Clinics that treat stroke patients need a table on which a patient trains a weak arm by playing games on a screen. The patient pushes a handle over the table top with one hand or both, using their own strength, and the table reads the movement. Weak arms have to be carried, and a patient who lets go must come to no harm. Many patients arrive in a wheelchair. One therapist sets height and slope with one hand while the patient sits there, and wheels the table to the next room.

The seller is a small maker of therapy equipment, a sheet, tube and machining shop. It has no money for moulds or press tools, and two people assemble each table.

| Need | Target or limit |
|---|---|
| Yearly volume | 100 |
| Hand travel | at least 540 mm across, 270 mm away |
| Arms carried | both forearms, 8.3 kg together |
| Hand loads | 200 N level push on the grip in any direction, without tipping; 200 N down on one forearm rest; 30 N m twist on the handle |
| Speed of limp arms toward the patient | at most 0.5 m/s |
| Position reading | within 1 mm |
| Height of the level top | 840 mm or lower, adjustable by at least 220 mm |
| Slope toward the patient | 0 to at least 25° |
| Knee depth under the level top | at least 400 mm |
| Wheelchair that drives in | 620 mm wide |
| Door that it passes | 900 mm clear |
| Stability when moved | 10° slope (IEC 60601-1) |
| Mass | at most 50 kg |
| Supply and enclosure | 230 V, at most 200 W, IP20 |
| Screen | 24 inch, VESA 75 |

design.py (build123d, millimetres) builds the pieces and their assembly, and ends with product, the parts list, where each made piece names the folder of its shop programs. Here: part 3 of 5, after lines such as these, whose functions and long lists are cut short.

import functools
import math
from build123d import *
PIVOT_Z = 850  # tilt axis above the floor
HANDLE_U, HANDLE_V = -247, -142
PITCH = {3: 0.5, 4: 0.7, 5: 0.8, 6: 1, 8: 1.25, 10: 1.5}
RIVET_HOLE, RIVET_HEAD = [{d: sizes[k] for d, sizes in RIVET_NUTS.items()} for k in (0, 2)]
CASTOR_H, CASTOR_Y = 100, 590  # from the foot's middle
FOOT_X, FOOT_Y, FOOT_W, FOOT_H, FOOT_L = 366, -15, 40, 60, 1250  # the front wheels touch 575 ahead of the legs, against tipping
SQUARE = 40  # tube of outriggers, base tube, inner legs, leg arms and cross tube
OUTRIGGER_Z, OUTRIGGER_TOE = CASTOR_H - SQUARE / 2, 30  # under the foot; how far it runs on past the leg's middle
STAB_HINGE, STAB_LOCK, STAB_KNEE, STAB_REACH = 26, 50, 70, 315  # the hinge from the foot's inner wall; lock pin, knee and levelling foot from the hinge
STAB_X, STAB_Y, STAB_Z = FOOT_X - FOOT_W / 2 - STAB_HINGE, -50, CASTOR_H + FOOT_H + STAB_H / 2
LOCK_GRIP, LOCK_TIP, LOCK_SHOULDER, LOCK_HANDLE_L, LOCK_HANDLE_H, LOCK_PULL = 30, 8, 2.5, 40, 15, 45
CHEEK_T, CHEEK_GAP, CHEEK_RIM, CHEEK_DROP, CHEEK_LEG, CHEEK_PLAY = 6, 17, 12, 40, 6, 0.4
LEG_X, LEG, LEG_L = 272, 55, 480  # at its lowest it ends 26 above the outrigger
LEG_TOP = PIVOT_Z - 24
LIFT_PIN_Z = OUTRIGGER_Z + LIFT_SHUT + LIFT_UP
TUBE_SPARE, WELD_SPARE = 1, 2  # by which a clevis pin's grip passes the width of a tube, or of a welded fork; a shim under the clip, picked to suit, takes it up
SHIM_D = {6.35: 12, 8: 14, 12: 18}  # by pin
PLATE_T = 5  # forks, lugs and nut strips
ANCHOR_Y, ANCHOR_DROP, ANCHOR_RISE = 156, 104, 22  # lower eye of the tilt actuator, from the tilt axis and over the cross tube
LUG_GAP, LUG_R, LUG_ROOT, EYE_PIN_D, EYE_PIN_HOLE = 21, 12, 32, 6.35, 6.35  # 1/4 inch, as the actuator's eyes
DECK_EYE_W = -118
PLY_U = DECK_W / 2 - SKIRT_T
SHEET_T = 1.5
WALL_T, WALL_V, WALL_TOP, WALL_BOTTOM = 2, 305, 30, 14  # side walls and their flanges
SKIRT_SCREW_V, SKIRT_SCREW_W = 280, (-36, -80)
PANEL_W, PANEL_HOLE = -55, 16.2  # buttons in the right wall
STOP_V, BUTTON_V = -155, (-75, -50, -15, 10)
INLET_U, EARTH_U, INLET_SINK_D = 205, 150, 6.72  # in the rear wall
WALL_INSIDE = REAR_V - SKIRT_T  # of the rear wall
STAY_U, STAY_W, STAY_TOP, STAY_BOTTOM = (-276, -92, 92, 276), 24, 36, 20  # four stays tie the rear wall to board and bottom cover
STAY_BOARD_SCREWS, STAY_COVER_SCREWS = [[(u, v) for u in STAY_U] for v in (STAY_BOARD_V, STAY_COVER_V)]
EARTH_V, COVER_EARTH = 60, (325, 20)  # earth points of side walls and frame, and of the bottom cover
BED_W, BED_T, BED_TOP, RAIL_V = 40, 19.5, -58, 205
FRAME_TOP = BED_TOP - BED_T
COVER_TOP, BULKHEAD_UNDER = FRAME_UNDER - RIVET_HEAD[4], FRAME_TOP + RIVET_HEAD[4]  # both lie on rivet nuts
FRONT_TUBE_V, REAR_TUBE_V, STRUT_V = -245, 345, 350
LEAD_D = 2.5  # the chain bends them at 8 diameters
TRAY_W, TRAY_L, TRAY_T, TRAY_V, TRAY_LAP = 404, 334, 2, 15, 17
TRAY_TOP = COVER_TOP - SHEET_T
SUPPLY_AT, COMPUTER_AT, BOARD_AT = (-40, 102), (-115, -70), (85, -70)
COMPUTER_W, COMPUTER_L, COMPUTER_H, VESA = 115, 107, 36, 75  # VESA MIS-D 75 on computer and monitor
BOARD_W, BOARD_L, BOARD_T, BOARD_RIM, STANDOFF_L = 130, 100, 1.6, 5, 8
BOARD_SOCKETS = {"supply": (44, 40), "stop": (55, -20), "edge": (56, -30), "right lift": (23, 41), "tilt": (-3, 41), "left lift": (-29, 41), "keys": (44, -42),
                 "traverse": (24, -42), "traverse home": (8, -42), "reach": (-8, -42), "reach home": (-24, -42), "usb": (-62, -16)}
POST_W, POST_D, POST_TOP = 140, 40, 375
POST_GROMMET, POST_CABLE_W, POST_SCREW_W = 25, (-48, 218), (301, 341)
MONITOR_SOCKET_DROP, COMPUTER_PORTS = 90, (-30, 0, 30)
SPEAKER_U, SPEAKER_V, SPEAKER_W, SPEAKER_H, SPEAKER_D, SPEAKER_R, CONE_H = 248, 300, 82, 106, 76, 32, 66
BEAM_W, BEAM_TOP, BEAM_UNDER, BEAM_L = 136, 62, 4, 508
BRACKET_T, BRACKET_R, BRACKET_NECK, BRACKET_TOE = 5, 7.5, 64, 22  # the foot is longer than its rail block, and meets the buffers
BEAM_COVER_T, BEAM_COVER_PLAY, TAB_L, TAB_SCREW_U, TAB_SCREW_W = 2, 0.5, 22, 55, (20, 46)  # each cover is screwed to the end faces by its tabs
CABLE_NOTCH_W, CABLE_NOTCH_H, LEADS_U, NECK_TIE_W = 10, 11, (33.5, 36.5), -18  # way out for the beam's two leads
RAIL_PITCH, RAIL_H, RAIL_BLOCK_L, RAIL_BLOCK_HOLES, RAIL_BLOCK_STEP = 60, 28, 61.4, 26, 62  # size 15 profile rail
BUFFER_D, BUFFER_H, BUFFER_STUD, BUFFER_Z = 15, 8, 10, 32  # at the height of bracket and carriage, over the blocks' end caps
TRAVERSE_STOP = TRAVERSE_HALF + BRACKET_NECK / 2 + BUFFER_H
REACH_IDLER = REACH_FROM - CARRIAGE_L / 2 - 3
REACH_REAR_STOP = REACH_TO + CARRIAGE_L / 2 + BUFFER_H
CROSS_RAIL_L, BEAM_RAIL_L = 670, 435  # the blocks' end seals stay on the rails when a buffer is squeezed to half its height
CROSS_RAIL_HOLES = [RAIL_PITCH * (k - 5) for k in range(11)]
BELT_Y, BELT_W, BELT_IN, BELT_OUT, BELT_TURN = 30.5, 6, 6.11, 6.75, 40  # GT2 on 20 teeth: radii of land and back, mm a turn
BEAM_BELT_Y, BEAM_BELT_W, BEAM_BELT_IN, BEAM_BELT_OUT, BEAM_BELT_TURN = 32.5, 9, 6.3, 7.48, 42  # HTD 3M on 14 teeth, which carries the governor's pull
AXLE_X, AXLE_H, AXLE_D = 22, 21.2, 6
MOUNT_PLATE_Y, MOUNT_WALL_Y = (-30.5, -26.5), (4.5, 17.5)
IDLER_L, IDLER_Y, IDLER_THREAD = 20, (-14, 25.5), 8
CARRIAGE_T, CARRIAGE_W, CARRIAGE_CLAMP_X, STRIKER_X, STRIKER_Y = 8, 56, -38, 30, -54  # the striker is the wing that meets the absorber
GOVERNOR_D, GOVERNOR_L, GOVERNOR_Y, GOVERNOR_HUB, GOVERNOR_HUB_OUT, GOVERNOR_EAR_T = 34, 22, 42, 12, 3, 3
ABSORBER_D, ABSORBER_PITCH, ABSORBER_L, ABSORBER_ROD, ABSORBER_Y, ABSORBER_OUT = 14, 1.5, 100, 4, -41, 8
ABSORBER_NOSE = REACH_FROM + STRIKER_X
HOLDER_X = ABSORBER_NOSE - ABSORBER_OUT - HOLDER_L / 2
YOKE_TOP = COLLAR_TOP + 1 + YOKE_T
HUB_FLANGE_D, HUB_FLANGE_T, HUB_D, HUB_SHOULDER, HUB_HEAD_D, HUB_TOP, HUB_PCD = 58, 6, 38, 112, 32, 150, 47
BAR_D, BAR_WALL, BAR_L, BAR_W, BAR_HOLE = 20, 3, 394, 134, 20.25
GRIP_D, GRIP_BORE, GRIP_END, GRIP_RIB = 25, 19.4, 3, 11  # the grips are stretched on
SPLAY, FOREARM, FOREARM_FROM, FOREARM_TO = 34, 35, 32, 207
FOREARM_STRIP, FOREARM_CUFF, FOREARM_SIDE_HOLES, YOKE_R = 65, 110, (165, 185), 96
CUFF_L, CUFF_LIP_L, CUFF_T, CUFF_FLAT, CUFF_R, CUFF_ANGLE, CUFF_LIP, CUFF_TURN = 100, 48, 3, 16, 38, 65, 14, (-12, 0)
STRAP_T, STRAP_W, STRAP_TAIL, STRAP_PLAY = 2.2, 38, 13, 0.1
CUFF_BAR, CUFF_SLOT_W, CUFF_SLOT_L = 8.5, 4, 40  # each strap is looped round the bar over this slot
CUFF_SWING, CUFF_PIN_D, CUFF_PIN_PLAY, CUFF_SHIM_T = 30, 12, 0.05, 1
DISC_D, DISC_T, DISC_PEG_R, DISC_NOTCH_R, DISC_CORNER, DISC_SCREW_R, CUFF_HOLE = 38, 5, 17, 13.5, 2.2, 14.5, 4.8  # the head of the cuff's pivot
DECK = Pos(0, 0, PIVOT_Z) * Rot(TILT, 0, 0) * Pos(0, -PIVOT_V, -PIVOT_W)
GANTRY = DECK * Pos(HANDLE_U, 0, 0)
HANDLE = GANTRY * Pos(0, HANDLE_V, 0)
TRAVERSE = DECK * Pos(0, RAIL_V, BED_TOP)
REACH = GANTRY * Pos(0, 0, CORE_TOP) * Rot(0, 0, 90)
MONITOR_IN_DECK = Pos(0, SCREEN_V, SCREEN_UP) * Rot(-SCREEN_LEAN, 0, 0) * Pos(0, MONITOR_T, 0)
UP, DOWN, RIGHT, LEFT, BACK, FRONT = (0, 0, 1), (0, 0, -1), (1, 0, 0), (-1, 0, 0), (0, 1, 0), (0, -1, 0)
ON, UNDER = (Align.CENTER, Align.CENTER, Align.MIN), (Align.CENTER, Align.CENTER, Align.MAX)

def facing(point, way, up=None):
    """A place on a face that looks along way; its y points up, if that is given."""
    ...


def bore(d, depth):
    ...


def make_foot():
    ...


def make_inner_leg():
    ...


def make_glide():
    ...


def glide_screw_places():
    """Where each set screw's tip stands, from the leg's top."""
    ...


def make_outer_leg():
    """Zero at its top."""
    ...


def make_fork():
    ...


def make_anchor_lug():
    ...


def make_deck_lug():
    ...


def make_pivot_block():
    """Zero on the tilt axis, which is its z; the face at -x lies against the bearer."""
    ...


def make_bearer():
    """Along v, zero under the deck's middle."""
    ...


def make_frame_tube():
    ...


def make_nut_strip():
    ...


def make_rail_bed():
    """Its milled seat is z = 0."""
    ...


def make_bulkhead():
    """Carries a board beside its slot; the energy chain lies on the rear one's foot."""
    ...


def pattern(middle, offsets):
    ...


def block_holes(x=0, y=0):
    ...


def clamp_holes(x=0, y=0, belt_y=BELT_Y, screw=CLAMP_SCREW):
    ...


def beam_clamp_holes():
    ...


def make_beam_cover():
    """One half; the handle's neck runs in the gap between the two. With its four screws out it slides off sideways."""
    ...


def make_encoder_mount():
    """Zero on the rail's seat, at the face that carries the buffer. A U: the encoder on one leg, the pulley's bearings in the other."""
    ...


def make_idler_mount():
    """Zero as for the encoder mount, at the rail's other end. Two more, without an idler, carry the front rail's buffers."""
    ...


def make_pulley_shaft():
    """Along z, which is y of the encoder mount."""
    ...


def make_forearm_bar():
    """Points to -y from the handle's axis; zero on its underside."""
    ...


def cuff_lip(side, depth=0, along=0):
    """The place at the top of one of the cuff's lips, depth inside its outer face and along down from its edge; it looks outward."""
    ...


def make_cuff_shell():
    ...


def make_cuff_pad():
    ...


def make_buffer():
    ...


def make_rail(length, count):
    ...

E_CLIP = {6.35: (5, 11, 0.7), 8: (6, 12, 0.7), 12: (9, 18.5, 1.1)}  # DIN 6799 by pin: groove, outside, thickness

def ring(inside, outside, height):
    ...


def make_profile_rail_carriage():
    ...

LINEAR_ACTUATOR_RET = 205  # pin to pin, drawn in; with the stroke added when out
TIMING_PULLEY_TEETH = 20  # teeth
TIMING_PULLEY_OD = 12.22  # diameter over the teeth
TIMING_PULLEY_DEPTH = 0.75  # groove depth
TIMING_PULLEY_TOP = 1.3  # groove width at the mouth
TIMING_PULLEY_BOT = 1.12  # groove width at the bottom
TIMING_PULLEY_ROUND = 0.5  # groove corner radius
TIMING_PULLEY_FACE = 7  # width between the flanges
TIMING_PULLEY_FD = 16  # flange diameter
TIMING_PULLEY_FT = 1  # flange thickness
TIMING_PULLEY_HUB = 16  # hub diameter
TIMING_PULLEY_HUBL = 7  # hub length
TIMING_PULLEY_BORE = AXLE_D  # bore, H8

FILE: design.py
TIMING_PULLEY_KEYW = 0  # keyway width, 0 if none
TIMING_PULLEY_KEYH = 0  # keyway depth in the hub, 0 if none
TIMING_PULLEY_SCREW = 3  # set screw thread
TIMING_PULLEY_SCREWL = 5  # set screw length
TIMING_PULLEY_SOCKET = 1.5  # hexagon key across flats
BEAM_PULLEY_TEETH, BEAM_PULLEY_FACE, BEAM_PULLEY_HUBL = 14, 10, 7.5  # its flanges, bore and set screws are as above
BEAM_PULLEY_DEPTH, BEAM_PULLEY_TOP, BEAM_PULLEY_BOT, BEAM_PULLEY_ROUND = 1.28, 2, 1.84, 0.88  # HTD 3M groove


def timing_pulley(teeth, od, depth, top, bottom, corner, face, hub_l):
    length = hub_l + face + 2 * TIMING_PULLEY_FT
    with BuildSketch() as groove:
        Polygon((0.3, top / 2), (-depth, bottom / 2), (-depth, -bottom / 2), (0.3, -top / 2), align=None)
        fillet(groove.vertices().sort_by(Axis.X)[:2], corner)
    with BuildPart() as pulley:
        with Locations((0, 0, hub_l)):
            Cylinder(od / 2 - depth - 0.4, length - hub_l, align=(Align.CENTER, Align.CENTER, Align.MIN))
        with Locations((0, 0, hub_l), (0, 0, length - TIMING_PULLEY_FT)):
            Cylinder(TIMING_PULLEY_FD / 2, TIMING_PULLEY_FT, align=(Align.CENTER, Align.CENTER, Align.MIN))
        Cylinder(TIMING_PULLEY_HUB / 2, hub_l, align=(Align.CENTER, Align.CENTER, Align.MIN))
        Cylinder(TIMING_PULLEY_BORE / 2, 3 * length, mode=Mode.SUBTRACT)
        if TIMING_PULLEY_KEYW:
            with Locations((TIMING_PULLEY_BORE / 4 + TIMING_PULLEY_KEYH / 2, 0, 0)):
                Box(TIMING_PULLEY_BORE / 2 + TIMING_PULLEY_KEYH, TIMING_PULLEY_KEYW, 3 * length, mode=Mode.SUBTRACT)
        for turn in (0, 90):  # threaded holes for the set screws
            with Locations(Location((0, 0, hub_l / 2), (0, 0, turn)) * Location((0, 0, 0), (0, 90, 0))):
                Cylinder(TIMING_PULLEY_SCREW / 2 + 0.03, TIMING_PULLEY_HUB, align=(Align.CENTER, Align.CENTER, Align.MIN), mode=Mode.SUBTRACT)
        with BuildSketch(Plane.XY.offset(hub_l + TIMING_PULLEY_FT)):
            Circle(od / 2)
            Circle(od / 2 - depth - 0.4, mode=Mode.SUBTRACT)
            with PolarLocations(od / 2, teeth):
                add(groove.sketch, mode=Mode.SUBTRACT)
        extrude(amount=face)
    return pulley.part


def make_timing_pulley_pulley():
    return timing_pulley(TIMING_PULLEY_TEETH, TIMING_PULLEY_OD, TIMING_PULLEY_DEPTH, TIMING_PULLEY_TOP, TIMING_PULLEY_BOT, TIMING_PULLEY_ROUND, TIMING_PULLEY_FACE, TIMING_PULLEY_HUBL)


def make_beam_pulley():
    return timing_pulley(BEAM_PULLEY_TEETH, 2 * BEAM_BELT_IN, BEAM_PULLEY_DEPTH, BEAM_PULLEY_TOP, BEAM_PULLEY_BOT, BEAM_PULLEY_ROUND, BEAM_PULLEY_FACE, BEAM_PULLEY_HUBL)


def make_timing_pulley_set_screws(hub_l):
    with BuildPart() as screws:
        for turn, start in ((0, TIMING_PULLEY_BORE / 2 + TIMING_PULLEY_KEYH), (90, TIMING_PULLEY_BORE / 2)):  # one bears on the key, if any, the other on the shaft
            with BuildSketch(Plane(Location((0, 0, hub_l / 2), (0, 0, turn)) * Location((start, 0, 0), (0, 90, 0)))):
                Circle(TIMING_PULLEY_SCREW / 2)
            extrude(amount=TIMING_PULLEY_SCREWL)
            with BuildSketch(Plane(Location((0, 0, hub_l / 2), (0, 0, turn)) * Location((start + TIMING_PULLEY_SCREWL, 0, 0), (0, 90, 0)))):
                RegularPolygon(TIMING_PULLEY_SOCKET / 2, 6, major_radius=False)
            extrude(amount=-TIMING_PULLEY_SCREWL / 2, mode=Mode.SUBTRACT)
    return screws.part


FLANGED_BUSH_BORE = 12  # shaft diameter
FLANGED_BUSH_OD = 14  # housing bore
FLANGED_BUSH_L = 12  # length in all, flange included
FLANGED_BUSH_FLANGE = 20  # flange diameter
FLANGED_BUSH_T = 1  # flange thickness
FLANGED_BUSH_CH = 0.8  # length of the lead-in outside


def make_flanged_bush_bush():
    with BuildPart() as bush:
        with Locations((0, 0, FLANGED_BUSH_T - FLANGED_BUSH_L)):
            Cylinder(FLANGED_BUSH_OD / 2, FLANGED_BUSH_L, align=(Align.CENTER, Align.CENTER, Align.MIN))
        chamfer(bush.edges().filter_by(GeomType.CIRCLE).sort_by(Axis.Z)[0], FLANGED_BUSH_CH, FLANGED_BUSH_CH * math.tan(math.radians(30)), reference=bush.faces().filter_by(GeomType.CYLINDER)[0])
        Cylinder(FLANGED_BUSH_FLANGE / 2, FLANGED_BUSH_T, align=(Align.CENTER, Align.CENTER, Align.MIN))
        Cylinder(FLANGED_BUSH_BORE / 2, 3 * FLANGED_BUSH_L, mode=Mode.SUBTRACT)
        rims = bush.edges().filter_by(GeomType.CIRCLE)
        chamfer(rims.group_by(Axis.Z)[-1].sort_by(SortBy.RADIUS)[0], 0.3 * FLANGED_BUSH_T)
        fillet(rims.group_by(Axis.Z)[-1].sort_by(SortBy.RADIUS)[-1], 0.2 * FLANGED_BUSH_T)
    return bush.part


EMERGENCY_STOP_D = 16  # threaded body in the hole
EMERGENCY_STOP_COLLAR = 20  # collar diameter
EMERGENCY_STOP_COLLAR_H = 5  # collar height
EMERGENCY_STOP_HEAD = 30  # mushroom head diameter
EMERGENCY_STOP_HEAD_H = 14  # head height
EMERGENCY_STOP_RISE = 27  # head's top above the panel, without a key
EMERGENCY_STOP_TRAVEL = 4  # travel to the latch
EMERGENCY_STOP_KEY_D = 0  # lock barrel in the head, 0 for twist release
EMERGENCY_STOP_PANEL = 2  # panel thickness that it is drawn for
EMERGENCY_STOP_MAX_PANEL = 3.5  # thickest panel
EMERGENCY_STOP_NUT = 20  # fixing ring diameter
EMERGENCY_STOP_NUT_H = 4  # fixing ring height
EMERGENCY_STOP_DEEP = 28  # depth behind the panel's front, without solder tabs
EMERGENCY_STOP_BLOCK_W = 8.8  # width of one contact block
EMERGENCY_STOP_BLOCK_L = 17.8  # length of the contact blocks
EMERGENCY_STOP_BLOCKS = 2  # contact blocks side by side
EMERGENCY_STOP_SCREW = 0  # head of a terminal screw, turned from behind (0: solder tabs)
EMERGENCY_STOP_TERM_W = 2.8  # solder tab's width (0: screw terminals)
EMERGENCY_STOP_TERM_T = 0.5  # solder tab's thickness
EMERGENCY_STOP_TERM_L = 6  # solder tab's length


def make_emergency_stop_body():
    with BuildPart() as body:
        Cylinder(EMERGENCY_STOP_COLLAR / 2, EMERGENCY_STOP_COLLAR_H, align=(Align.CENTER, Align.CENTER, Align.MIN))
        fillet(body.edges().group_by(Axis.Z)[-1], 1.2)
        Cylinder(EMERGENCY_STOP_D / 2, EMERGENCY_STOP_MAX_PANEL + EMERGENCY_STOP_NUT_H + 2, rotation=(180, 0, 0), align=(Align.CENTER, Align.CENTER, Align.MIN))
        with Locations((0, 0, EMERGENCY_STOP_COLLAR_H)):
            Cylinder(0.41 * EMERGENCY_STOP_D + 0.15, 2 * EMERGENCY_STOP_TRAVEL + 2, mode=Mode.SUBTRACT)  # the head's stem slides here
    return body.part


def make_emergency_stop_head():
    with BuildPart() as head:
        with Locations((0, 0, EMERGENCY_STOP_RISE - EMERGENCY_STOP_HEAD_H / 2)):
            Cylinder(EMERGENCY_STOP_HEAD / 2, EMERGENCY_STOP_HEAD_H)
        fillet(head.edges().group_by(Axis.Z)[-1], 0.5 * EMERGENCY_STOP_HEAD_H)
        fillet(head.edges().group_by(Axis.Z)[0], 1.5)
        with Locations((0, 0, EMERGENCY_STOP_COLLAR_H - 0.8)):
            Cylinder(0.41 * EMERGENCY_STOP_D, EMERGENCY_STOP_RISE - EMERGENCY_STOP_COLLAR_H - 2, align=(Align.CENTER, Align.CENTER, Align.MIN))
        if EMERGENCY_STOP_KEY_D:
            with Locations((0, 0, EMERGENCY_STOP_RISE - 1)):
                Cylinder(EMERGENCY_STOP_KEY_D / 2, 5, align=(Align.CENTER, Align.CENTER, Align.MIN))
            with Locations((0, 0, EMERGENCY_STOP_RISE + 4)):
                Box(2, 0.55 * EMERGENCY_STOP_KEY_D, 6, mode=Mode.SUBTRACT)  # keyway
        else:
            with BuildSketch(Plane.XY.offset(EMERGENCY_STOP_RISE)):  # arrows that show the way to turn
                for a in (0, 120, 240):
                    SlotArc(CenterArc((0, 0), 0.19 * EMERGENCY_STOP_HEAD, a, 60), 0.035 * EMERGENCY_STOP_HEAD)
                    with Locations(Location((0.19 * EMERGENCY_STOP_HEAD * math.cos(math.radians(a)), 0.19 * EMERGENCY_STOP_HEAD * math.sin(math.radians(a)), 0), (0, 0, a + 30))):
                        RegularPolygon(0.07 * EMERGENCY_STOP_HEAD, 3)
            extrude(amount=-0.7, mode=Mode.SUBTRACT)
    return head.part

def make_emergency_stop_nut():
    with BuildPart() as nut:
        with Locations((0, 0, -EMERGENCY_STOP_PANEL - EMERGENCY_STOP_NUT_H / 2)):
            Cylinder(EMERGENCY_STOP_NUT / 2, EMERGENCY_STOP_NUT_H)
            with PolarLocations(EMERGENCY_STOP_NUT / 2, 12):
                Cylinder(0.05 * EMERGENCY_STOP_NUT, EMERGENCY_STOP_NUT_H, mode=Mode.SUBTRACT)
            Cylinder(EMERGENCY_STOP_D / 2, EMERGENCY_STOP_NUT_H, mode=Mode.SUBTRACT)
    return nut.part


def make_emergency_stop_contacts():
    top = -EMERGENCY_STOP_MAX_PANEL - EMERGENCY_STOP_NUT_H - 2
    with BuildPart() as contacts:
        with Locations((0, 0, top - 3)):
            Box(EMERGENCY_STOP_COLLAR, EMERGENCY_STOP_COLLAR, 6)  # coupling on the body's end
        fillet(contacts.edges().filter_by(Axis.Z), 2)
        with Locations((0, 0, (top - 6 - EMERGENCY_STOP_DEEP) / 2)):
            with GridLocations(EMERGENCY_STOP_BLOCK_W, 0, EMERGENCY_STOP_BLOCKS, 1):
                Box(EMERGENCY_STOP_BLOCK_W - 0.3, EMERGENCY_STOP_BLOCK_L, EMERGENCY_STOP_DEEP + top - 6)
        if EMERGENCY_STOP_SCREW:
            with GridLocations(EMERGENCY_STOP_BLOCK_W, EMERGENCY_STOP_BLOCK_L, EMERGENCY_STOP_BLOCKS, 2):
                with Locations((0, 0, 8 - EMERGENCY_STOP_DEEP)):
                    Box(4.5, 12, 4.5, mode=Mode.SUBTRACT)  # the wire goes in at the block's end
            with GridLocations(EMERGENCY_STOP_BLOCK_W, EMERGENCY_STOP_BLOCK_L - 10, EMERGENCY_STOP_BLOCKS, 2):
                with Locations((0, 0, -EMERGENCY_STOP_DEEP)):
                    Cylinder(EMERGENCY_STOP_SCREW / 2 + 0.5, 6, mode=Mode.SUBTRACT)
                with Locations((0, 0, 2.2 - EMERGENCY_STOP_DEEP)):
                    Cylinder(EMERGENCY_STOP_SCREW / 2, 2.4)  # terminal screw, sunk
                with Locations((0, 0, 1 - EMERGENCY_STOP_DEEP)):
                    Box(EMERGENCY_STOP_SCREW, 1, 1.6, mode=Mode.SUBTRACT)
        else:
            with Locations((0, 0, -EMERGENCY_STOP_DEEP - EMERGENCY_STOP_TERM_L / 2)):
                with GridLocations(EMERGENCY_STOP_BLOCK_W, EMERGENCY_STOP_BLOCK_L - 1.6 * EMERGENCY_STOP_TERM_W, EMERGENCY_STOP_BLOCKS, 2):
                    Box(EMERGENCY_STOP_TERM_W, EMERGENCY_STOP_TERM_T, EMERGENCY_STOP_TERM_L)
    return contacts.part


PANEL_PUSH_BUTTON_BARREL = 16  # barrel thread, major diameter
PANEL_PUSH_BUTTON_HEAD = 18  # head diameter
PANEL_PUSH_BUTTON_HEAD_H = 2  # head height
PANEL_PUSH_BUTTON_BUTTON = 12  # button diameter
PANEL_PUSH_BUTTON_RAISE = 0.3  # how far the button stands above the head
PANEL_PUSH_BUTTON_TRAVEL = 2.5  # button travel
PANEL_PUSH_BUTTON_THREAD_L = 15  # threaded length behind the panel's front
PANEL_PUSH_BUTTON_DEPTH = 26  # depth behind the panel's front, without the tabs
PANEL_PUSH_BUTTON_TABS = [[-4.0, 0], [0, 0], [4.0, 0]]  # tabs' places, x and y
PANEL_PUSH_BUTTON_TAB_L = 7  # tab length
PANEL_PUSH_BUTTON_NUT = 18  # nut across flats
PANEL_PUSH_BUTTON_PANEL = 2  # panel thickness for which the nut is drawn
PANEL_PUSH_BUTTON_RING = []  # diameter of the light ring, on lit sizes


def make_panel_push_button_body():
    with BuildPart() as body:
        with Locations((0, 0, PANEL_PUSH_BUTTON_HEAD_H / 2)):
            Cylinder(PANEL_PUSH_BUTTON_HEAD / 2, PANEL_PUSH_BUTTON_HEAD_H)
        chamfer(body.edges().sort_by(Axis.Z)[-1], 0.8)
        with Locations((0, 0, -PANEL_PUSH_BUTTON_THREAD_L / 2)):
            Cylinder(PANEL_PUSH_BUTTON_BARREL / 2, PANEL_PUSH_BUTTON_THREAD_L)
        with Locations((0, 0, -PANEL_PUSH_BUTTON_DEPTH / 2)):
            Cylinder(PANEL_PUSH_BUTTON_BARREL / 2 - 1, PANEL_PUSH_BUTTON_DEPTH)  # plastic switch block
        with Locations(*[(x, y, -PANEL_PUSH_BUTTON_DEPTH - PANEL_PUSH_BUTTON_TAB_L / 2) for x, y in PANEL_PUSH_BUTTON_TABS]):
            Box(0.5, 2.2 if PANEL_PUSH_BUTTON_BARREL < 14 else 2.8, PANEL_PUSH_BUTTON_TAB_L)
        with Locations(*[Location((x, y, -PANEL_PUSH_BUTTON_DEPTH - PANEL_PUSH_BUTTON_TAB_L + 2), (0, 90, 0)) for x, y in PANEL_PUSH_BUTTON_TABS]):
            Cylinder(0.6, 1, mode=Mode.SUBTRACT)
        for ring in PANEL_PUSH_BUTTON_RING:  # light ring round the button
            with Locations((0, 0, PANEL_PUSH_BUTTON_HEAD_H)):
                Cylinder(ring / 2, 0.5, mode=Mode.SUBTRACT)
        with Locations((0, 0, PANEL_PUSH_BUTTON_HEAD_H - 2.6 - PANEL_PUSH_BUTTON_TRAVEL)):
            Cylinder(PANEL_PUSH_BUTTON_BUTTON / 2 + 0.1, 9, align=(Align.CENTER, Align.CENTER, Align.MIN), mode=Mode.SUBTRACT)
    return body.part


def make_panel_push_button_button():
    with BuildPart() as button:
        with Locations((0, 0, PANEL_PUSH_BUTTON_HEAD_H - 2.5)):
            Cylinder(PANEL_PUSH_BUTTON_BUTTON / 2, 2.5 + PANEL_PUSH_BUTTON_RAISE, align=(Align.CENTER, Align.CENTER, Align.MIN))
        fillet(button.edges().sort_by(Axis.Z)[-1], 0.25)
    return button.part


def make_panel_push_button_nut():
    with BuildPart() as nut:
        with BuildSketch(Plane.XY.offset(-PANEL_PUSH_BUTTON_PANEL)):
            RegularPolygon(PANEL_PUSH_BUTTON_NUT / 2, 6, major_radius=False)
            Circle(PANEL_PUSH_BUTTON_BARREL / 2 + 0.04, mode=Mode.SUBTRACT)
        extrude(amount=-3)
    return nut.part


IEC_INLET_SWITCH_W = 50  # overall width
IEC_INLET_SWITCH_H = 51.5  # overall height
IEC_INLET_SWITCH_CORE = 31  # width of the flange without its screw lugs
IEC_INLET_SWITCH_T = 3  # flange thickness
IEC_INLET_SWITCH_CUT_W = 27.5  # cut-out width
IEC_INLET_SWITCH_CUT_H = 47.5  # cut-out height
IEC_INLET_SWITCH_CUT_R = 2  # largest corner radius of the cut-out
IEC_INLET_SWITCH_SCREWS = [-20, 20]  # screws from the middle, along x
IEC_INLET_SWITCH_SCREW = 3.4  # screw hole, countersunk for M3
IEC_INLET_SWITCH_INLET_Y = -13.5  # middle of the inlet from the middle of the cut-out
IEC_INLET_SWITCH_FUSE_Y = [0.3]  # middle of the fuse drawer; none without a fuse
IEC_INLET_SWITCH_SWITCH_Y = 14  # middle of the switch
IEC_INLET_SWITCH_TILT = 9  # the rocker's tilt to either side
IEC_INLET_SWITCH_BEHIND = 24  # depth of the body behind the panel's outside
IEC_INLET_SWITCH_TAB = 4.8  # tab width, 0.8 thick
IEC_INLET_SWITCH_TAB_L = 8  # tab length


def make_iec_inlet_switch_inlet():
    floor = IEC_INLET_SWITCH_T - 16.5  # the pins stand on it
    with BuildPart() as inlet:
        with BuildSketch():
            RectangleRounded(IEC_INLET_SWITCH_CORE, IEC_INLET_SWITCH_H, 2)
            for x in IEC_INLET_SWITCH_SCREWS:
                with Locations((x, 0)):
                    Circle(IEC_INLET_SWITCH_W / 2 - abs(x))
            make_hull()
        extrude(amount=IEC_INLET_SWITCH_T)
        with BuildSketch():
            RectangleRounded(IEC_INLET_SWITCH_CUT_W - 0.4, IEC_INLET_SWITCH_CUT_H - 0.4, IEC_INLET_SWITCH_CUT_R + 0.3)
        extrude(amount=-IEC_INLET_SWITCH_BEHIND)
        with BuildSketch(Plane.XY.offset(IEC_INLET_SWITCH_T)):
            with Locations((0, IEC_INLET_SWITCH_INLET_Y)):
                Polygon((-12.3, -8.3), (12.3, -8.3), (12.3, 3.3), (7.3, 8.3), (-7.3, 8.3), (-12.3, 3.3), align=None)
        extrude(amount=-16.5, mode=Mode.SUBTRACT)
        with Locations((-7, IEC_INLET_SWITCH_INLET_Y - 2, floor - 0.5), (7, IEC_INLET_SWITCH_INLET_Y - 2, floor - 0.5), (0, IEC_INLET_SWITCH_INLET_Y + 2, floor - 0.5)):
            Box(2, 4, 15.5, align=(Align.CENTER, Align.CENTER, Align.MIN))
        with Locations((-7, IEC_INLET_SWITCH_INLET_Y - 2, -IEC_INLET_SWITCH_BEHIND), (7, IEC_INLET_SWITCH_INLET_Y - 2, -IEC_INLET_SWITCH_BEHIND), (0, IEC_INLET_SWITCH_INLET_Y + 2, -IEC_INLET_SWITCH_BEHIND), *[(x, IEC_INLET_SWITCH_SWITCH_Y + y, -IEC_INLET_SWITCH_BEHIND) for x in (-4, 4) for y in (-3.5, 3.5)]):
            Box(0.8, IEC_INLET_SWITCH_TAB, 2 * IEC_INLET_SWITCH_TAB_L)
        with Locations((0, IEC_INLET_SWITCH_SWITCH_Y, IEC_INLET_SWITCH_T)):
            Box(19.2, 13, 18, mode=Mode.SUBTRACT)  # the rocker's well
        for x in IEC_INLET_SWITCH_SCREWS:
            with Locations((x, 0, IEC_INLET_SWITCH_T)):
                CounterSinkHole(IEC_INLET_SWITCH_SCREW / 2, INLET_SINK_D / 2, counter_sink_angle=90)
        for y in IEC_INLET_SWITCH_FUSE_Y:
            with BuildSketch(Plane.XY.offset(IEC_INLET_SWITCH_T)):
                with Locations((0, y)):
                    Rectangle(24, 8)
                    Rectangle(23, 7, mode=Mode.SUBTRACT)
                with Locations((0, y - 3)):
                    Rectangle(7, 2)  # notch to pull the drawer out
            extrude(amount=-1.5, mode=Mode.SUBTRACT)
    return inlet.part


def make_iec_inlet_switch_rocker():
    with BuildPart() as rocker:
        with BuildSketch(Plane.XZ):
            Polygon((-8.8, 3.2), (0, 1.8), (8.8, 3.2), (8.2, -3), (-8.2, -3), align=None)
        extrude(amount=6.3, both=True)
    return rocker.part.moved(Location((0, IEC_INLET_SWITCH_SWITCH_Y, IEC_INLET_SWITCH_T - 1), (0, -IEC_INLET_SWITCH_TILT, 0)))


POWER_SUPPLY_ENCLOSED_L = 215  # length
POWER_SUPPLY_ENCLOSED_W = 115  # width
POWER_SUPPLY_ENCLOSED_H = 30  # height
POWER_SUPPLY_ENCLOSED_HOLES = [[-75.0, -25.0], [-75.0, 25.0], [75.0, -25.0], [75.0, 25.0]]  # threaded holes in the base, x and y
POWER_SUPPLY_ENCLOSED_THREAD = 4  # their thread
POWER_SUPPLY_ENCLOSED_SCREW_IN = 4  # how deep a screw may enter the base
POWER_SUPPLY_ENCLOSED_ENDS = 9  # screw terminals
POWER_SUPPLY_ENCLOSED_PITCH = 9.5  # terminals, centre to centre
POWER_SUPPLY_ENCLOSED_STEP = 17  # length of the terminals' end
POWER_SUPPLY_ENCLOSED_VENTS = [12, 6]  # ventilation holes along and across
POWER_SUPPLY_ENCLOSED_VENT_X = -8.5  # middle of the ventilation holes
POWER_SUPPLY_ENCLOSED_FAN = []  # fan diameter; none if it cools by itself


def make_power_supply_enclosed_supply():
    edge = POWER_SUPPLY_ENCLOSED_L / 2 - POWER_SUPPLY_ENCLOSED_STEP  # the cover ends here, the terminals begin
    side = -POWER_SUPPLY_ENCLOSED_W / 2 + 3 + POWER_SUPPLY_ENCLOSED_ENDS * POWER_SUPPLY_ENCLOSED_PITCH / 2  # middle of the terminals
    low = Align.CENTER, Align.CENTER, Align.MIN
    with BuildPart() as supply:
        with Locations((-POWER_SUPPLY_ENCLOSED_STEP / 2, 0, 0)):
            Box(POWER_SUPPLY_ENCLOSED_L - POWER_SUPPLY_ENCLOSED_STEP, POWER_SUPPLY_ENCLOSED_W, POWER_SUPPLY_ENCLOSED_H, align=low)
        Box(POWER_SUPPLY_ENCLOSED_L, POWER_SUPPLY_ENCLOSED_W, 1.5, align=low)
        with Locations((edge + POWER_SUPPLY_ENCLOSED_STEP / 2 - 1, side, 0)):
            Box(POWER_SUPPLY_ENCLOSED_STEP - 2, POWER_SUPPLY_ENCLOSED_ENDS * POWER_SUPPLY_ENCLOSED_PITCH + 1.5, POWER_SUPPLY_ENCLOSED_H - 13, align=low)
        with Locations(*[(edge + POWER_SUPPLY_ENCLOSED_STEP / 2 - 1, side + (k - POWER_SUPPLY_ENCLOSED_ENDS / 2) * POWER_SUPPLY_ENCLOSED_PITCH, 0) for k in range(POWER_SUPPLY_ENCLOSED_ENDS + 1)]):
            Box(POWER_SUPPLY_ENCLOSED_STEP - 2, 1.5, POWER_SUPPLY_ENCLOSED_H - 5, align=low)
        with Locations(*[(edge + POWER_SUPPLY_ENCLOSED_STEP / 2, side + (k + 0.5 - POWER_SUPPLY_ENCLOSED_ENDS / 2) * POWER_SUPPLY_ENCLOSED_PITCH, POWER_SUPPLY_ENCLOSED_H - 13) for k in range(POWER_SUPPLY_ENCLOSED_ENDS)]):
            Cylinder(POWER_SUPPLY_ENCLOSED_PITCH * 0.35, 2.5, align=low)  # terminal screws
        with Locations(*[(edge + POWER_SUPPLY_ENCLOSED_STEP / 2, side + (k + 0.5 - POWER_SUPPLY_ENCLOSED_ENDS / 2) * POWER_SUPPLY_ENCLOSED_PITCH, POWER_SUPPLY_ENCLOSED_H - 10.5) for k in range(POWER_SUPPLY_ENCLOSED_ENDS)]):
            Box(POWER_SUPPLY_ENCLOSED_PITCH * 0.6, 1, 1.6, mode=Mode.SUBTRACT)
        with Locations(Location((edge, POWER_SUPPLY_ENCLOSED_W / 2 - 5, POWER_SUPPLY_ENCLOSED_H / 2), (0, 90, 0))):
            Cylinder(2.5, 4, align=low)  # trims the output voltage
        with Locations((POWER_SUPPLY_ENCLOSED_VENT_X, 0, POWER_SUPPLY_ENCLOSED_H)):
            with GridLocations(15, 15, *POWER_SUPPLY_ENCLOSED_VENTS):
                Cylinder(4, 2, mode=Mode.SUBTRACT)
        for fan in POWER_SUPPLY_ENCLOSED_FAN:
            with BuildSketch(Plane.XY.offset(POWER_SUPPLY_ENCLOSED_H)):
                with Locations((-POWER_SUPPLY_ENCLOSED_L / 2 + fan / 2 + 8, 0)):
                    for r in (1, 0.78, 0.56):
                        Circle(r * fan / 2)
                        Circle(r * fan / 2 - 4, mode=Mode.SUBTRACT)
                    Rectangle(fan, 3, mode=Mode.SUBTRACT)
                    Rectangle(3, fan, mode=Mode.SUBTRACT)
            extrude(amount=-1, mode=Mode.SUBTRACT)
        with Locations(*[(x, y, 0) for x, y in POWER_SUPPLY_ENCLOSED_HOLES]):
            Cylinder(POWER_SUPPLY_ENCLOSED_THREAD / 2, POWER_SUPPLY_ENCLOSED_SCREW_IN, align=low, mode=Mode.SUBTRACT)
    return supply.part


def make_power_supply_enclosed_terminal_cover():
    edge = POWER_SUPPLY_ENCLOSED_L / 2 - POWER_SUPPLY_ENCLOSED_STEP
    with BuildPart() as cover:
        with Locations((edge + 0.3, -POWER_SUPPLY_ENCLOSED_W / 2 + 3 + POWER_SUPPLY_ENCLOSED_ENDS * POWER_SUPPLY_ENCLOSED_PITCH / 2, POWER_SUPPLY_ENCLOSED_H - 0.5)):
            Box(POWER_SUPPLY_ENCLOSED_STEP - 0.3, POWER_SUPPLY_ENCLOSED_ENDS * POWER_SUPPLY_ENCLOSED_PITCH + 1.5, 1.2, align=(Align.MIN, Align.CENTER, Align.MAX))
        with Locations((POWER_SUPPLY_ENCLOSED_L / 2, -POWER_SUPPLY_ENCLOSED_W / 2 + 3 + POWER_SUPPLY_ENCLOSED_ENDS * POWER_SUPPLY_ENCLOSED_PITCH / 2, POWER_SUPPLY_ENCLOSED_H - 0.5)):
            Box(1.2, POWER_SUPPLY_ENCLOSED_ENDS * POWER_SUPPLY_ENCLOSED_PITCH + 1.5, 7, align=(Align.MAX, Align.CENTER, Align.MAX))
    return cover.part


EXTERNAL_CIRCLIP_T = 1  # ring thickness
EXTERNAL_CIRCLIP_LUG = 3.3  # height of the lugs, across the ring
EXTERNAL_CIRCLIP_B = 1.8  # ring's width opposite the gap
EXTERNAL_CIRCLIP_HOLE = 1.7  # plier holes
EXTERNAL_CIRCLIP_WIDE = 3.4  # width of a lug, along the ring
EXTERNAL_CIRCLIP_GROOVE = 11.5  # groove diameter
EXTERNAL_CIRCLIP_GAP = 3.3  # gap between the lugs, fitted


def make_external_circlip_ring():
    inner = EXTERNAL_CIRCLIP_GROOVE / 2  # it sits on the groove's floor
    across = EXTERNAL_CIRCLIP_GAP / 2 + EXTERNAL_CIRCLIP_WIDE / 2  # from the middle to a plier hole
    with BuildPart() as ring:
        with BuildSketch() as flat:
            with Locations((0, 0.2 * EXTERNAL_CIRCLIP_B)):
                Circle(inner + 0.8 * EXTERNAL_CIRCLIP_B)  # off centre: the ring thins towards its lugs
            with Locations((-across, -0.6 * inner), (across, -0.6 * inner)):
                Rectangle(EXTERNAL_CIRCLIP_WIDE, inner + EXTERNAL_CIRCLIP_LUG, align=(Align.CENTER, Align.MAX))
            Circle(inner + EXTERNAL_CIRCLIP_LUG, mode=Mode.INTERSECT)
            Circle(inner, mode=Mode.SUBTRACT)
            Rectangle(EXTERNAL_CIRCLIP_GAP, inner + 2 * EXTERNAL_CIRCLIP_LUG, align=(Align.CENTER, Align.MAX), mode=Mode.SUBTRACT)
            fillet(flat.vertices(), 0.15 * EXTERNAL_CIRCLIP_B)
            down = math.sqrt((inner + EXTERNAL_CIRCLIP_LUG - EXTERNAL_CIRCLIP_HOLE) ** 2 - across**2)
            with Locations((-across, -down), (across, -down)):
                Circle(EXTERNAL_CIRCLIP_HOLE / 2, mode=Mode.SUBTRACT)  # for the pliers
        extrude(amount=EXTERNAL_CIRCLIP_T)
    return ring.part


RING_TERMINAL_HOLE = 4.3  # hole in the ring
RING_TERMINAL_B = 8  # ring's outer diameter
RING_TERMINAL_T = 0.75  # ring thickness
RING_TERMINAL_F = 7  # from the stud's axis to the sleeve
RING_TERMINAL_H = 10  # sleeve length
RING_TERMINAL_BARREL = 3.3  # barrel's outer diameter; its bore is BARREL - 2 T
RING_TERMINAL_BARRELL = 4.8  # barrel length
RING_TERMINAL_SLEEVE = 4.3  # sleeve diameter before crimping


def make_ring_terminal_terminal():
    with BuildPart() as terminal:
        with BuildSketch():
            Circle(RING_TERMINAL_B / 2)
            with Locations((RING_TERMINAL_F / 2 - 0.1, 0)):
                Rectangle(RING_TERMINAL_F - 0.2, 0.85 * RING_TERMINAL_BARREL)  # the neck, which runs into the barrel
            Circle(RING_TERMINAL_HOLE / 2, mode=Mode.SUBTRACT)
        extrude(amount=RING_TERMINAL_T)
        with BuildSketch(Plane.YZ.offset(RING_TERMINAL_F - 0.8)):
            with Locations((0, RING_TERMINAL_BARREL / 2)):
                Circle(RING_TERMINAL_BARREL / 2)
                Circle(RING_TERMINAL_BARREL / 2 - RING_TERMINAL_T, mode=Mode.SUBTRACT)
        extrude(amount=RING_TERMINAL_BARRELL)
    return terminal.part


def make_ring_terminal_sleeve():
    with BuildPart() as sleeve:
        with BuildSketch(Plane.YZ.offset(RING_TERMINAL_F)):
            with Locations((0, RING_TERMINAL_BARREL / 2)):
                Circle(RING_TERMINAL_SLEEVE / 2)
                Circle(RING_TERMINAL_BARREL / 2 + 0.03, mode=Mode.SUBTRACT)
        extrude(amount=RING_TERMINAL_H)
        fillet(sleeve.edges().filter_by(GeomType.CIRCLE).group_by(Axis.X)[-1].sort_by(SortBy.RADIUS)[-1], 0.2)
    return sleeve.part


LEVELLING_FOOT_M = 8  # thread diameter
LEVELLING_FOOT_STUD = 30  # length of thread above the base
LEVELLING_FOOT_D = 30  # base diameter
LEVELLING_FOOT_H = 13  # height from the floor to the base's top
LEVELLING_FOOT_RIM = 5  # height of the base's rim
LEVELLING_FOOT_AF = 14  # hexagon on the base, across flats
LEVELLING_FOOT_HEX = 6  # height of that hexagon


def make_levelling_foot_stud():
    with BuildPart() as stud:
        with Locations((0, 0, 3 - LEVELLING_FOOT_H)):  # moulded into the base to 3 mm above the floor
            Cylinder(LEVELLING_FOOT_M / 2, LEVELLING_FOOT_STUD + LEVELLING_FOOT_H - 3, align=ON)
        chamfer(stud.edges().sort_by(Axis.Z)[-1], PITCH[LEVELLING_FOOT_M] * 0.6)
    return stud.part


def make_levelling_foot_base():
    with BuildPart() as base:
        with Locations((0, 0, -LEVELLING_FOOT_H)):
            Cylinder(LEVELLING_FOOT_D / 2, LEVELLING_FOOT_RIM, align=ON)
            fillet(base.edges().sort_by(Axis.Z)[-1], LEVELLING_FOOT_RIM * 0.4)
            chamfer(base.edges().sort_by(Axis.Z)[0], 0.6)
            with Locations((0, 0, LEVELLING_FOOT_RIM)):
                Cone(LEVELLING_FOOT_D * 0.36, LEVELLING_FOOT_AF * 0.58, 2, align=ON)
        with BuildSketch():
            RegularPolygon(LEVELLING_FOOT_AF / 2, 6, major_radius=False)
        extrude(amount=-LEVELLING_FOOT_HEX)
        bore(LEVELLING_FOOT_M, LEVELLING_FOOT_H - 3)
    return base.part


SPRING_PIN_D = 6  # nominal diameter: that of the drilled hole
SPRING_PIN_L = 40  # length
SPRING_PIN_WALL = 1.2  # wall thickness
SPRING_PIN_CHAMFER = 1.3  # length of the tapered ends
SPRING_PIN_SLOT = 0.72  # slot width, fitted


def make_spring_pin():
    with BuildPart() as pin:
        with Locations((0, 0, -SPRING_PIN_L / 2)):
            Cylinder(SPRING_PIN_D / 2, SPRING_PIN_L)
            chamfer(pin.edges().filter_by(GeomType.CIRCLE), SPRING_PIN_CHAMFER, 0.5 * SPRING_PIN_WALL)
            Cylinder(SPRING_PIN_D / 2 - SPRING_PIN_WALL, SPRING_PIN_L, mode=Mode.SUBTRACT)
        with Locations((0, -SPRING_PIN_D / 2, -SPRING_PIN_L / 2)):
            Box(SPRING_PIN_SLOT, SPRING_PIN_D, SPRING_PIN_L, mode=Mode.SUBTRACT)
    return pin.part


WAVE_WASHER_OD = 18  # outer diameter
WAVE_WASHER_ID = 12.2  # inner diameter
WAVE_WASHER_T = 0.2  # sheet thickness
WAVE_WASHER_HIGH = 0.8  # working height, as drawn; it is 1.38 when free


def wave_washer_helper(radius):
    turns = [math.radians(10 * i) for i in range(36)]
    wave = (WAVE_WASHER_HIGH - WAVE_WASHER_T) / 2
    return Edge.make_spline([(radius * math.cos(a), radius * math.sin(a), wave + wave * math.cos(3 * a)) for a in turns], periodic=True)


def make_wave_washer():
    with BuildPart() as washer:
        sheet = Face.make_surface_from_curves(wave_washer_helper(WAVE_WASHER_ID / 2), wave_washer_helper(WAVE_WASHER_OD / 2))  # the waved underside
        extrude(sheet, amount=WAVE_WASHER_T, dir=UP)
    return washer.part


# ======== Where things go

SIDES = (-1, 1)
ALONG, OUT = (DECK * Pos(BACK)).position - DECK.position, (DECK * Pos(UP)).position - DECK.position  # v and w of the deck
MONITOR = DECK * MONITOR_IN_DECK
TRAY = DECK * Pos(0, 0, TRAY_TOP)
CARRIAGE = REACH * Pos(HANDLE_V, 0, RAIL_H)
ENDS = [DECK * Rot(0, 0, 180), DECK]  # front and rear are alike
GANTRY_ENDS = [GANTRY * Rot(0, 0, 180), GANTRY]
BEDS = [DECK * Pos(0, s * RAIL_V, BED_TOP) for s in SIDES]
DRIVES = [TRAVERSE * Pos(TRAVERSE_STOP, 0, 0), REACH * Pos(REACH_REAR_STOP, 0, 0)]
IDLERS = [TRAVERSE * Pos(-TRAVERSE_STOP, 0, 0), REACH * Pos(REACH_IDLER, 0, 0)]
FRONT_STOPS = [BEDS[0] * Rot(0, 0, turn) * Pos(-TRAVERSE_STOP, 0, 0) for turn in (0, 180)]
AXLES = [drive * Pos(AXLE_X, 0, AXLE_H) * Rot(-90, 0, 0) for drive in DRIVES]
BELT_YS = (BELT_Y, BEAM_BELT_Y)
WHEELS = [idler * Pos(-IDLER_L / 2, y, AXLE_H) * Rot(-90, 0, 0) for idler, y in zip(IDLERS, BELT_YS)]
BELT_CENTRES = [span + AXLE_X + IDLER_L / 2 for span in (2 * TRAVERSE_STOP, REACH_REAR_STOP - REACH_IDLER)]
PULLEY_Y = BELT_Y - TIMING_PULLEY_HUBL - TIMING_PULLEY_FT - TIMING_PULLEY_FACE / 2  # both hubs begin here
PULLEYS = [axle * Pos(0, 0, PULLEY_Y) * Rot(0, 0, -90) for axle in AXLES]
AXLE_BEARINGS = [axle * facing((0, 0, y - s), (0, 0, s)) for axle in AXLES for y, s in zip(MOUNT_WALL_Y, (1, -1))]
HOLDER = REACH * Pos(HOLDER_X, ABSORBER_Y, 0)
ABSORBER = REACH * facing((ABSORBER_NOSE, ABSORBER_Y, BUFFER_Z), RIGHT, UP)
GOVERNOR = DRIVES[1] * facing((AXLE_X, GOVERNOR_Y, AXLE_H), BACK, UP)
CASTORS = [Pos(s * FOOT_X, FOOT_Y + k * CASTOR_Y, CASTOR_H) * Rot(0, 0, 90) for s in SIDES for k in SIDES]
OUTRIGGERS = [Rot(0, 0, turn) * Pos(LEG_X, 0, OUTRIGGER_Z) for turn in (180, 0)]
STABILISERS = [facing((s * STAB_X, STAB_Y, STAB_Z), (0, -s, 0), UP) for s in SIDES]
CHEEK_SPAN = CHEEK_GAP + 2 * CHEEK_T
HINGE_GRIP = CHEEK_SPAN + WELD_SPARE
HINGE_PINS, LOCK_PINS = [[facing((s * x, STAB_Y - CHEEK_SPAN / 2, STAB_Z), FRONT, UP) for s in SIDES] for x in (STAB_X, STAB_X + STAB_LOCK)]
TOES = [Pos(s * (STAB_X + STAB_REACH), STAB_Y, 0) for s in SIDES]
LEGS = [Pos(s * LEG_X, 0, LEG_TOP) for s in SIDES]
GLIDE_TIPS = [leg * tip for leg in LEGS for tip in glide_screw_places()]
ANCHOR = Vector(0, ANCHOR_Y, PIVOT_Z - ANCHOR_DROP)
DECK_EYE = (DECK * Pos(0, REAR_TUBE_V, DECK_EYE_W)).position
PUSH = (DECK_EYE - ANCHOR).normalized()
ACTUATOR = facing(ANCHOR, PUSH, LEFT)
ACTUATOR_OUT = (DECK_EYE - ANCHOR).length - LINEAR_ACTUATOR_RET
LUGS_X = (-LUG_GAP / 2 - PLATE_T, LUG_GAP / 2)
EYE_SPAN, FORK_SPAN = LUG_GAP + 2 * PLATE_T, LEG + 2 * PLATE_T
FOOT_GRIP, LEG_GRIP, EYE_GRIP, TILT_GRIP = SQUARE + TUBE_SPARE, LEG + TUBE_SPARE, EYE_SPAN + WELD_SPARE, FORK_SPAN + WELD_SPARE
FOOT_PINS = [facing((s * LEG_X, -SQUARE / 2, OUTRIGGER_Z), FRONT, UP) for s in SIDES]
LEG_PINS = [facing((s * (LEG_X + LEG / 2), 0, LIFT_PIN_Z), (s, 0, 0), UP) for s in SIDES]
TILT_PINS = [facing((s * (LEG_X + FORK_SPAN / 2), 0, PIVOT_Z), (s, 0, 0), UP) for s in SIDES]
EYE_PINS = [facing(eye + Vector(EYE_SPAN / 2, 0, 0), RIGHT, UP) for eye in (ANCHOR, DECK_EYE)]
BARS = [HANDLE * Rot(0, 0, s * SPLAY) * Pos(0, 0, YOKE_TOP) for s in SIDES]
CLAMP_SCREWS = [[TRAVERSE * Pos(x, y, RAIL_H + BRACKET_T) for x, y in clamp_holes(HANDLE_U)], [CARRIAGE * Pos(x, y, CARRIAGE_T) for x, y in beam_clamp_holes()]]
BRACKET_SCREWS = [end * Pos(x, y, BED_TOP + RAIL_H + BRACKET_T) for end in GANTRY_ENDS for x, y in block_holes(0, RAIL_V)]
TABS = [end * facing((TAB_SCREW_U, s * BEAM_L / 2, w), (0, s, 0)) for end in GANTRY_ENDS for s in SIDES for w in TAB_SCREW_W]
PIVOTS = [bar * Pos(0, -FOREARM_CUFF, FOREARM + FLANGED_BUSH_T) * Rot(0, 0, turn) for bar, turn in zip(BARS, CUFF_TURN)]
CUFFS = [pivot * Pos(0, 0, DISC_T) * Rot(0, 0, -s * SPLAY) for pivot, s in zip(PIVOTS, SIDES)]
CUFF_GRIP = FOREARM + 2 * (FLANGED_BUSH_T + CUFF_SHIM_T) + WAVE_WASHER_HIGH  # from the disc to the clip; the shims are picked to suit the tube
CUFF_GROOVE_W = E_CLIP[CUFF_PIN_D][2] + 0.05
STRAP_ENDS = [cuff * cuff_lip(s, -STRAP_T, CUFF_BAR / 2) for cuff in CUFFS for s in SIDES]
POST_NUTS = [DECK * facing((s * POST_W / 2, REAR_TUBE_V, w), (s, 0, 0)) for s in SIDES for w in POST_SCREW_W]
SPEAKERS = [DECK * Pos(s * SPEAKER_U, SPEAKER_V, 0) for s in SIDES]
STOP_BUTTON, *BUTTONS = [DECK * facing((PLY_U, v, PANEL_W), RIGHT, UP) for v in (STOP_V, *BUTTON_V)]
WALL_OUTSIDE = WALL_INSIDE + WALL_T
STAY_WALL_HOLES = [DECK * facing((u, WALL_INSIDE, w), BACK) for u in STAY_U for w in SKIRT_SCREW_W]
STAY_COVER_HOLES = [DECK * facing((u, v, COVER_TOP), DOWN) for u, v in STAY_COVER_SCREWS]
INLET = DECK * facing((INLET_U, WALL_OUTSIDE, PANEL_W), BACK, UP)
NUT_H, LOCK_WASHER_T = 3.2, 0.5  # an M4 nut, and the serrated washer
# Earth points in the deck, each with the thickness under its washer: rear wall, right wall, left wall, bottom cover and frame. Their seats are masked when painting.
EARTHS = [(facing((EARTH_U, WALL_OUTSIDE, PANEL_W), FRONT, LEFT), WALL_T), *[(Rot(0, 0, turn) * facing((PLY_U, EARTH_V, PANEL_W), LEFT, DOWN), WALL_T) for turn in (0, 180)],
          (Pos(*COVER_EARTH, TRAY_TOP) * Rot(0, 0, -90), SHEET_T), (Pos(LEG_X, EARTH_V, FRAME_TOP), RIVET_HEAD[4])]
RINGS = [place * Pos(0, 0, t + LOCK_WASHER_T) for place, t in EARTHS]
RINGS.append(RINGS[0] * Pos(0, 0, RING_TERMINAL_T + NUT_H) * Rot(0, 0, 90))  # the bonding leads, over the nut that holds the incoming earth
NECK_TIE_U = LEADS_U[1] + LEAD_D / 2 + 0.2
NECK_TIE_ROOM = (NECK_TIE_U + BRACKET_NECK / 2, BRACKET_T + 0.4)
GRIP_L = BAR_L / 2 + GRIP_END - HUB_HEAD_D / 2 - 1


def behind(pin, d, grip):
    """The place of a pin's E-clip."""
    return pin * Pos(0, 0, -grip - 0.12 - E_CLIP[d][2])


def pin_shim(d, t):
    return ring(d + 0.1, SHIM_D[d], t)


def spot(frame, point=(0, 0, 0)):
    return (frame * Pos(point)).position


def run(body, frame, r, *corners):
    """Points of a cable that follows these corners on one body, with a bend of radius r at each."""
    points = [spot(frame, corner) for corner in corners]
    ways = [(b - a).normalized() for a, b in zip(points, points[1:])]
    through = [[body, points[0], ways[0]]]
    for k in range(1, len(points) - 1):
        room = [(points[k + s] - points[k]).length * (0.98 if k + s in (0, len(points) - 1) else 0.49) for s in SIDES]
        reach = min(r * math.tan(math.radians(ways[k - 1].get_angle(ways[k])) / 2), *room)
        through += [[body, points[k] - ways[k - 1] * reach, ways[k - 1]], [body, points[k] + ways[k] * reach, ways[k]]]
    return through + [[body, points[-1], ways[-1]]]


def cable(d, colour, *legs):
    return {"d": d, "finish": f"{colour} rubber", "through": [point for body, frame, *corners in legs for point in run(body, frame, 4 * d, *corners)]}


def plugged(name, level, aside=0):
    """The last two corners of a lead that drops from this level into a socket of the control board."""
    u, v = pattern(BOARD_AT, [BOARD_SOCKETS[name]])[0]
    return (u + aside, v, level), (u + aside, v, TRAY_TOP - TRAY_T + STANDOFF_L + BOARD_T + (11 if name == "supply" else 6))


def terminal(k, out):
    """The first two corners of a wire from terminal k of the supply: 0 to 2 plus, 3 to 5 minus, 6 earth, 7 neutral, 8 live."""
    u, v = SUPPLY_AT[0] + POWER_SUPPLY_ENCLOSED_L / 2 - 2, SUPPLY_AT[1] - POWER_SUPPLY_ENCLOSED_W / 2 + 3 + (k + 0.5) * POWER_SUPPLY_ENCLOSED_PITCH
    return (u, v, TRAY_TOP + 16), (out, v, TRAY_TOP + 16)

def port(k, out):
    """The first two corners of a lead from one of the computer's rear sockets."""
    u, v = COMPUTER_AT[0] + COMPUTER_PORTS[k], COMPUTER_AT[1] + COMPUTER_L / 2 - 6.5
    return (u, v, TRAY_TOP + 16), (u, out, TRAY_TOP + 16)


def up_the_post(u, socket_u):
    low, high = POST_CABLE_W
    monitor = [tuple(spot(MONITOR_IN_DECK, (socket_u, y, -MONITOR_SOCKET_DROP))) for y in (14, -4)]
    return (u, 292, low), (u, REAR_TUBE_V + 10, low), (u, REAR_TUBE_V + 10, high), (u, 318, high), *monitor


def earthed(k, aside=0):
    """The first two corners of a lead from earth ring k."""
    return [tuple(spot(RINGS[k], (x, aside, RING_TERMINAL_BARREL / 2 + up))) for x, up in ((RING_TERMINAL_F + RING_TERMINAL_H, 0), (32, 2))]


def names(piece, count=1, after=0):
    return [f"{piece}-{after + k + 1}" for k in range(count)]


def put(copies, way, travel=40):
    return {"put": copies.split(", ") if isinstance(copies, str) else copies, "from": way, "travel": travel}


def each(piece, ways, travel=40, after=0):
    """One step a copy, each from its own side."""
    return [put(name, way, travel) for name, way in zip(names(piece, len(ways), after), ways)]


def looks(frame, way=UP):
    return spot(frame, way) - spot(frame)


def thread(d, start, end, male=False, pitch=None):
    return {"male": male, "d": d, "pitch": pitch or PITCH[d], "from": start, "to": end}


def unit(name, *parts):
    """The pieces of one bought unit: (piece, material, finish, grams, threads ...)."""
    return {piece: {"bought": name, "material": material, "finish": finish, "grams": grams, **({"threads": threads} if threads else {})} for piece, material, finish, grams, *threads in parts}


def on_belt(k, *copies):
    """These copies of the cross belt's parts (k is 1), or their like for the beam's wider belt (2)."""
    return [copy if k == 1 else f"Beam {copy.lower()}" for copy in copies]


def drive_steps(k):
    """The encoder's drive, built on the bench: k is 1 for the traverse and 2 for the reach."""
    y, x, z = looks(DRIVES[k - 1], BACK), looks(DRIVES[k - 1], RIGHT), looks(DRIVES[k - 1])
    return [{"put": [f"Encoder mount-{k}"]}, put(f"Axle bearing outer-{2 * k - 1}, Axle bearing inner-{2 * k - 1}", -y, 45), put(f"Pulley shaft-{k}", -y, 70), put(f"Axle sleeve-{k}", y),
            put(f"Axle bearing outer-{2 * k}, Axle bearing inner-{2 * k}", y), put(f"Shim-{k}", y), put(on_belt(k, "Pulley-1", "Pulley screws-1"), y), put(f"Coupling-{k}", -y), put(f"Encoder body-{k}, Encoder shaft-{k}", -y),
            put(names("Coupling screw", 2, 2 * k - 2), z), put(names("Encoder screw", 3, 3 * k - 3), y, 70), put(f"Home switch-{k}", -x, 50), put(f"Home nut-{k}", x, 50), put(f"Buffer-{k}", -x)]


def belt_steps(k, *before_belt):
    y, x = looks(DRIVES[k - 1], BACK), looks(DRIVES[k - 1], RIGHT)
    idler = [{"put": [f"Idler mount-{k}"]}, *([put("Buffer-3", x)] if k == 1 else []), put(on_belt(k, "Idler sleeve-1", "Idler wheel-1"), y), put(on_belt(k, "Idler screw-1"), y)]
    return [*each(*on_belt(k, "Belt clamp"), (-x, x), 45), put(names("Large washer", 4, 4 * k - 4), OUT), put(names(("Cross clamp screw", "Beam clamp screw")[k - 1], 4), OUT),
            {"group": f"drive {k}", "steps": drive_steps(k)}, put(f"@drive {k}", OUT, 60), put(names("Mount screw", 2, 2 * k - 2), OUT, 50),
            {"group": f"idler {k}", "steps": idler}, put(f"@idler {k}", OUT, 60), put(names("Stop screw", 2, 2 * k - 2), OUT, 50),
            *before_belt, {"put": [("Cross belt-1", "Beam belt-1")[k - 1]], "in_place": "threaded"}]


def earth_steps(k, *rings):
    """Washer, and a ring and nut for each lead, on the stud of earth point k."""
    way = looks(DECK * EARTHS[k - 1][0])
    steps = [put(f"Earth stud-{k}", -way), put(f"Earth washer-{k}", way)]
    for ring_no, nut_no in ((k, k), *rings):
        steps += [put(f"Earth ring-{ring_no}, Earth sleeve-{ring_no}", way), put(f"Earth nut-{nut_no}", way)]
    return steps


def cuff_steps(k):
    ways = [looks(end) for end in STRAP_ENDS[2 * k - 2:2 * k]]
    steps = [{"put": [f"Cuff shell-{k}"]}, put(f"Cuff pivot-{k}", -OUT), put(names("Cuff screw", 2, 2 * k - 2), OUT, 60), put(f"Cuff pad-{k}", OUT),
             *[{"put": [f"{half}-{k}"], "in_place": "threaded"} for half in ("Cuff strap", "Hook strap")], *each("Large washer", ways, 10, 2 * k + 6), *each("Strap screw", ways, 10, 2 * k - 2)]
    return [{"group": f"cuff {k}", "steps": steps}, put(f"@cuff {k}", OUT, 60), *[put(name, -OUT, 15) for name in (f"Cuff shim-{k}", f"Cuff spring-{k}", f"Cuff shim-{k + 2}")],
            put(f"Cuff clip-{k}", looks(PIVOTS[k - 1], FRONT), 20)]


def stabiliser_steps(k):
    arm = [{"put": [f"Stabiliser-{k}"]}, {"group": f"toe {k}", "steps": [{"put": [f"Toe stud-{k}", f"Toe pad-{k}"]}, put(f"Toe nut-{k}", UP)]}, put(f"@toe {k}", DOWN)]
    return [{"group": f"stabiliser {k}", "steps": arm}, put(f"@stabiliser {k}", UP, 60), put(f"Hinge pin-{k}", FRONT), put(f"Hinge shim-{k}", BACK, 15), put(f"Hinge clip-{k}", DOWN, 15),
            put(f"Lock pin-{k}, Lock pin handle-{k}", FRONT, LOCK_PULL)]


if __name__ == "__main__":
    foot, inner_leg, outer_leg, glide, fork, anchor_lug, deck_lug = make_foot(), make_inner_leg(), make_outer_leg(), make_glide(), make_fork(), make_anchor_lug(), make_deck_lug()
    bearer, frame_tube, bed, bulkhead, pivot_block, beam_cover = make_bearer(), make_frame_tube(), make_rail_bed(), make_bulkhead(), make_pivot_block(), make_beam_cover()
    encoder_mount, idler_mount, pulley_shaft, forearm_bar, cuff_shell, cuff_pad = make_encoder_mount(), make_idler_mount(), make_pulley_shaft(), make_forearm_bar(), make_cuff_shell(), make_cuff_pad()
    cross_rail, rail_block, buffer, nut_strip = make_rail(CROSS_RAIL_L, len(CROSS_RAIL_HOLES)), make_profile_rail_carriage(), make_buffer(), make_nut_strip()
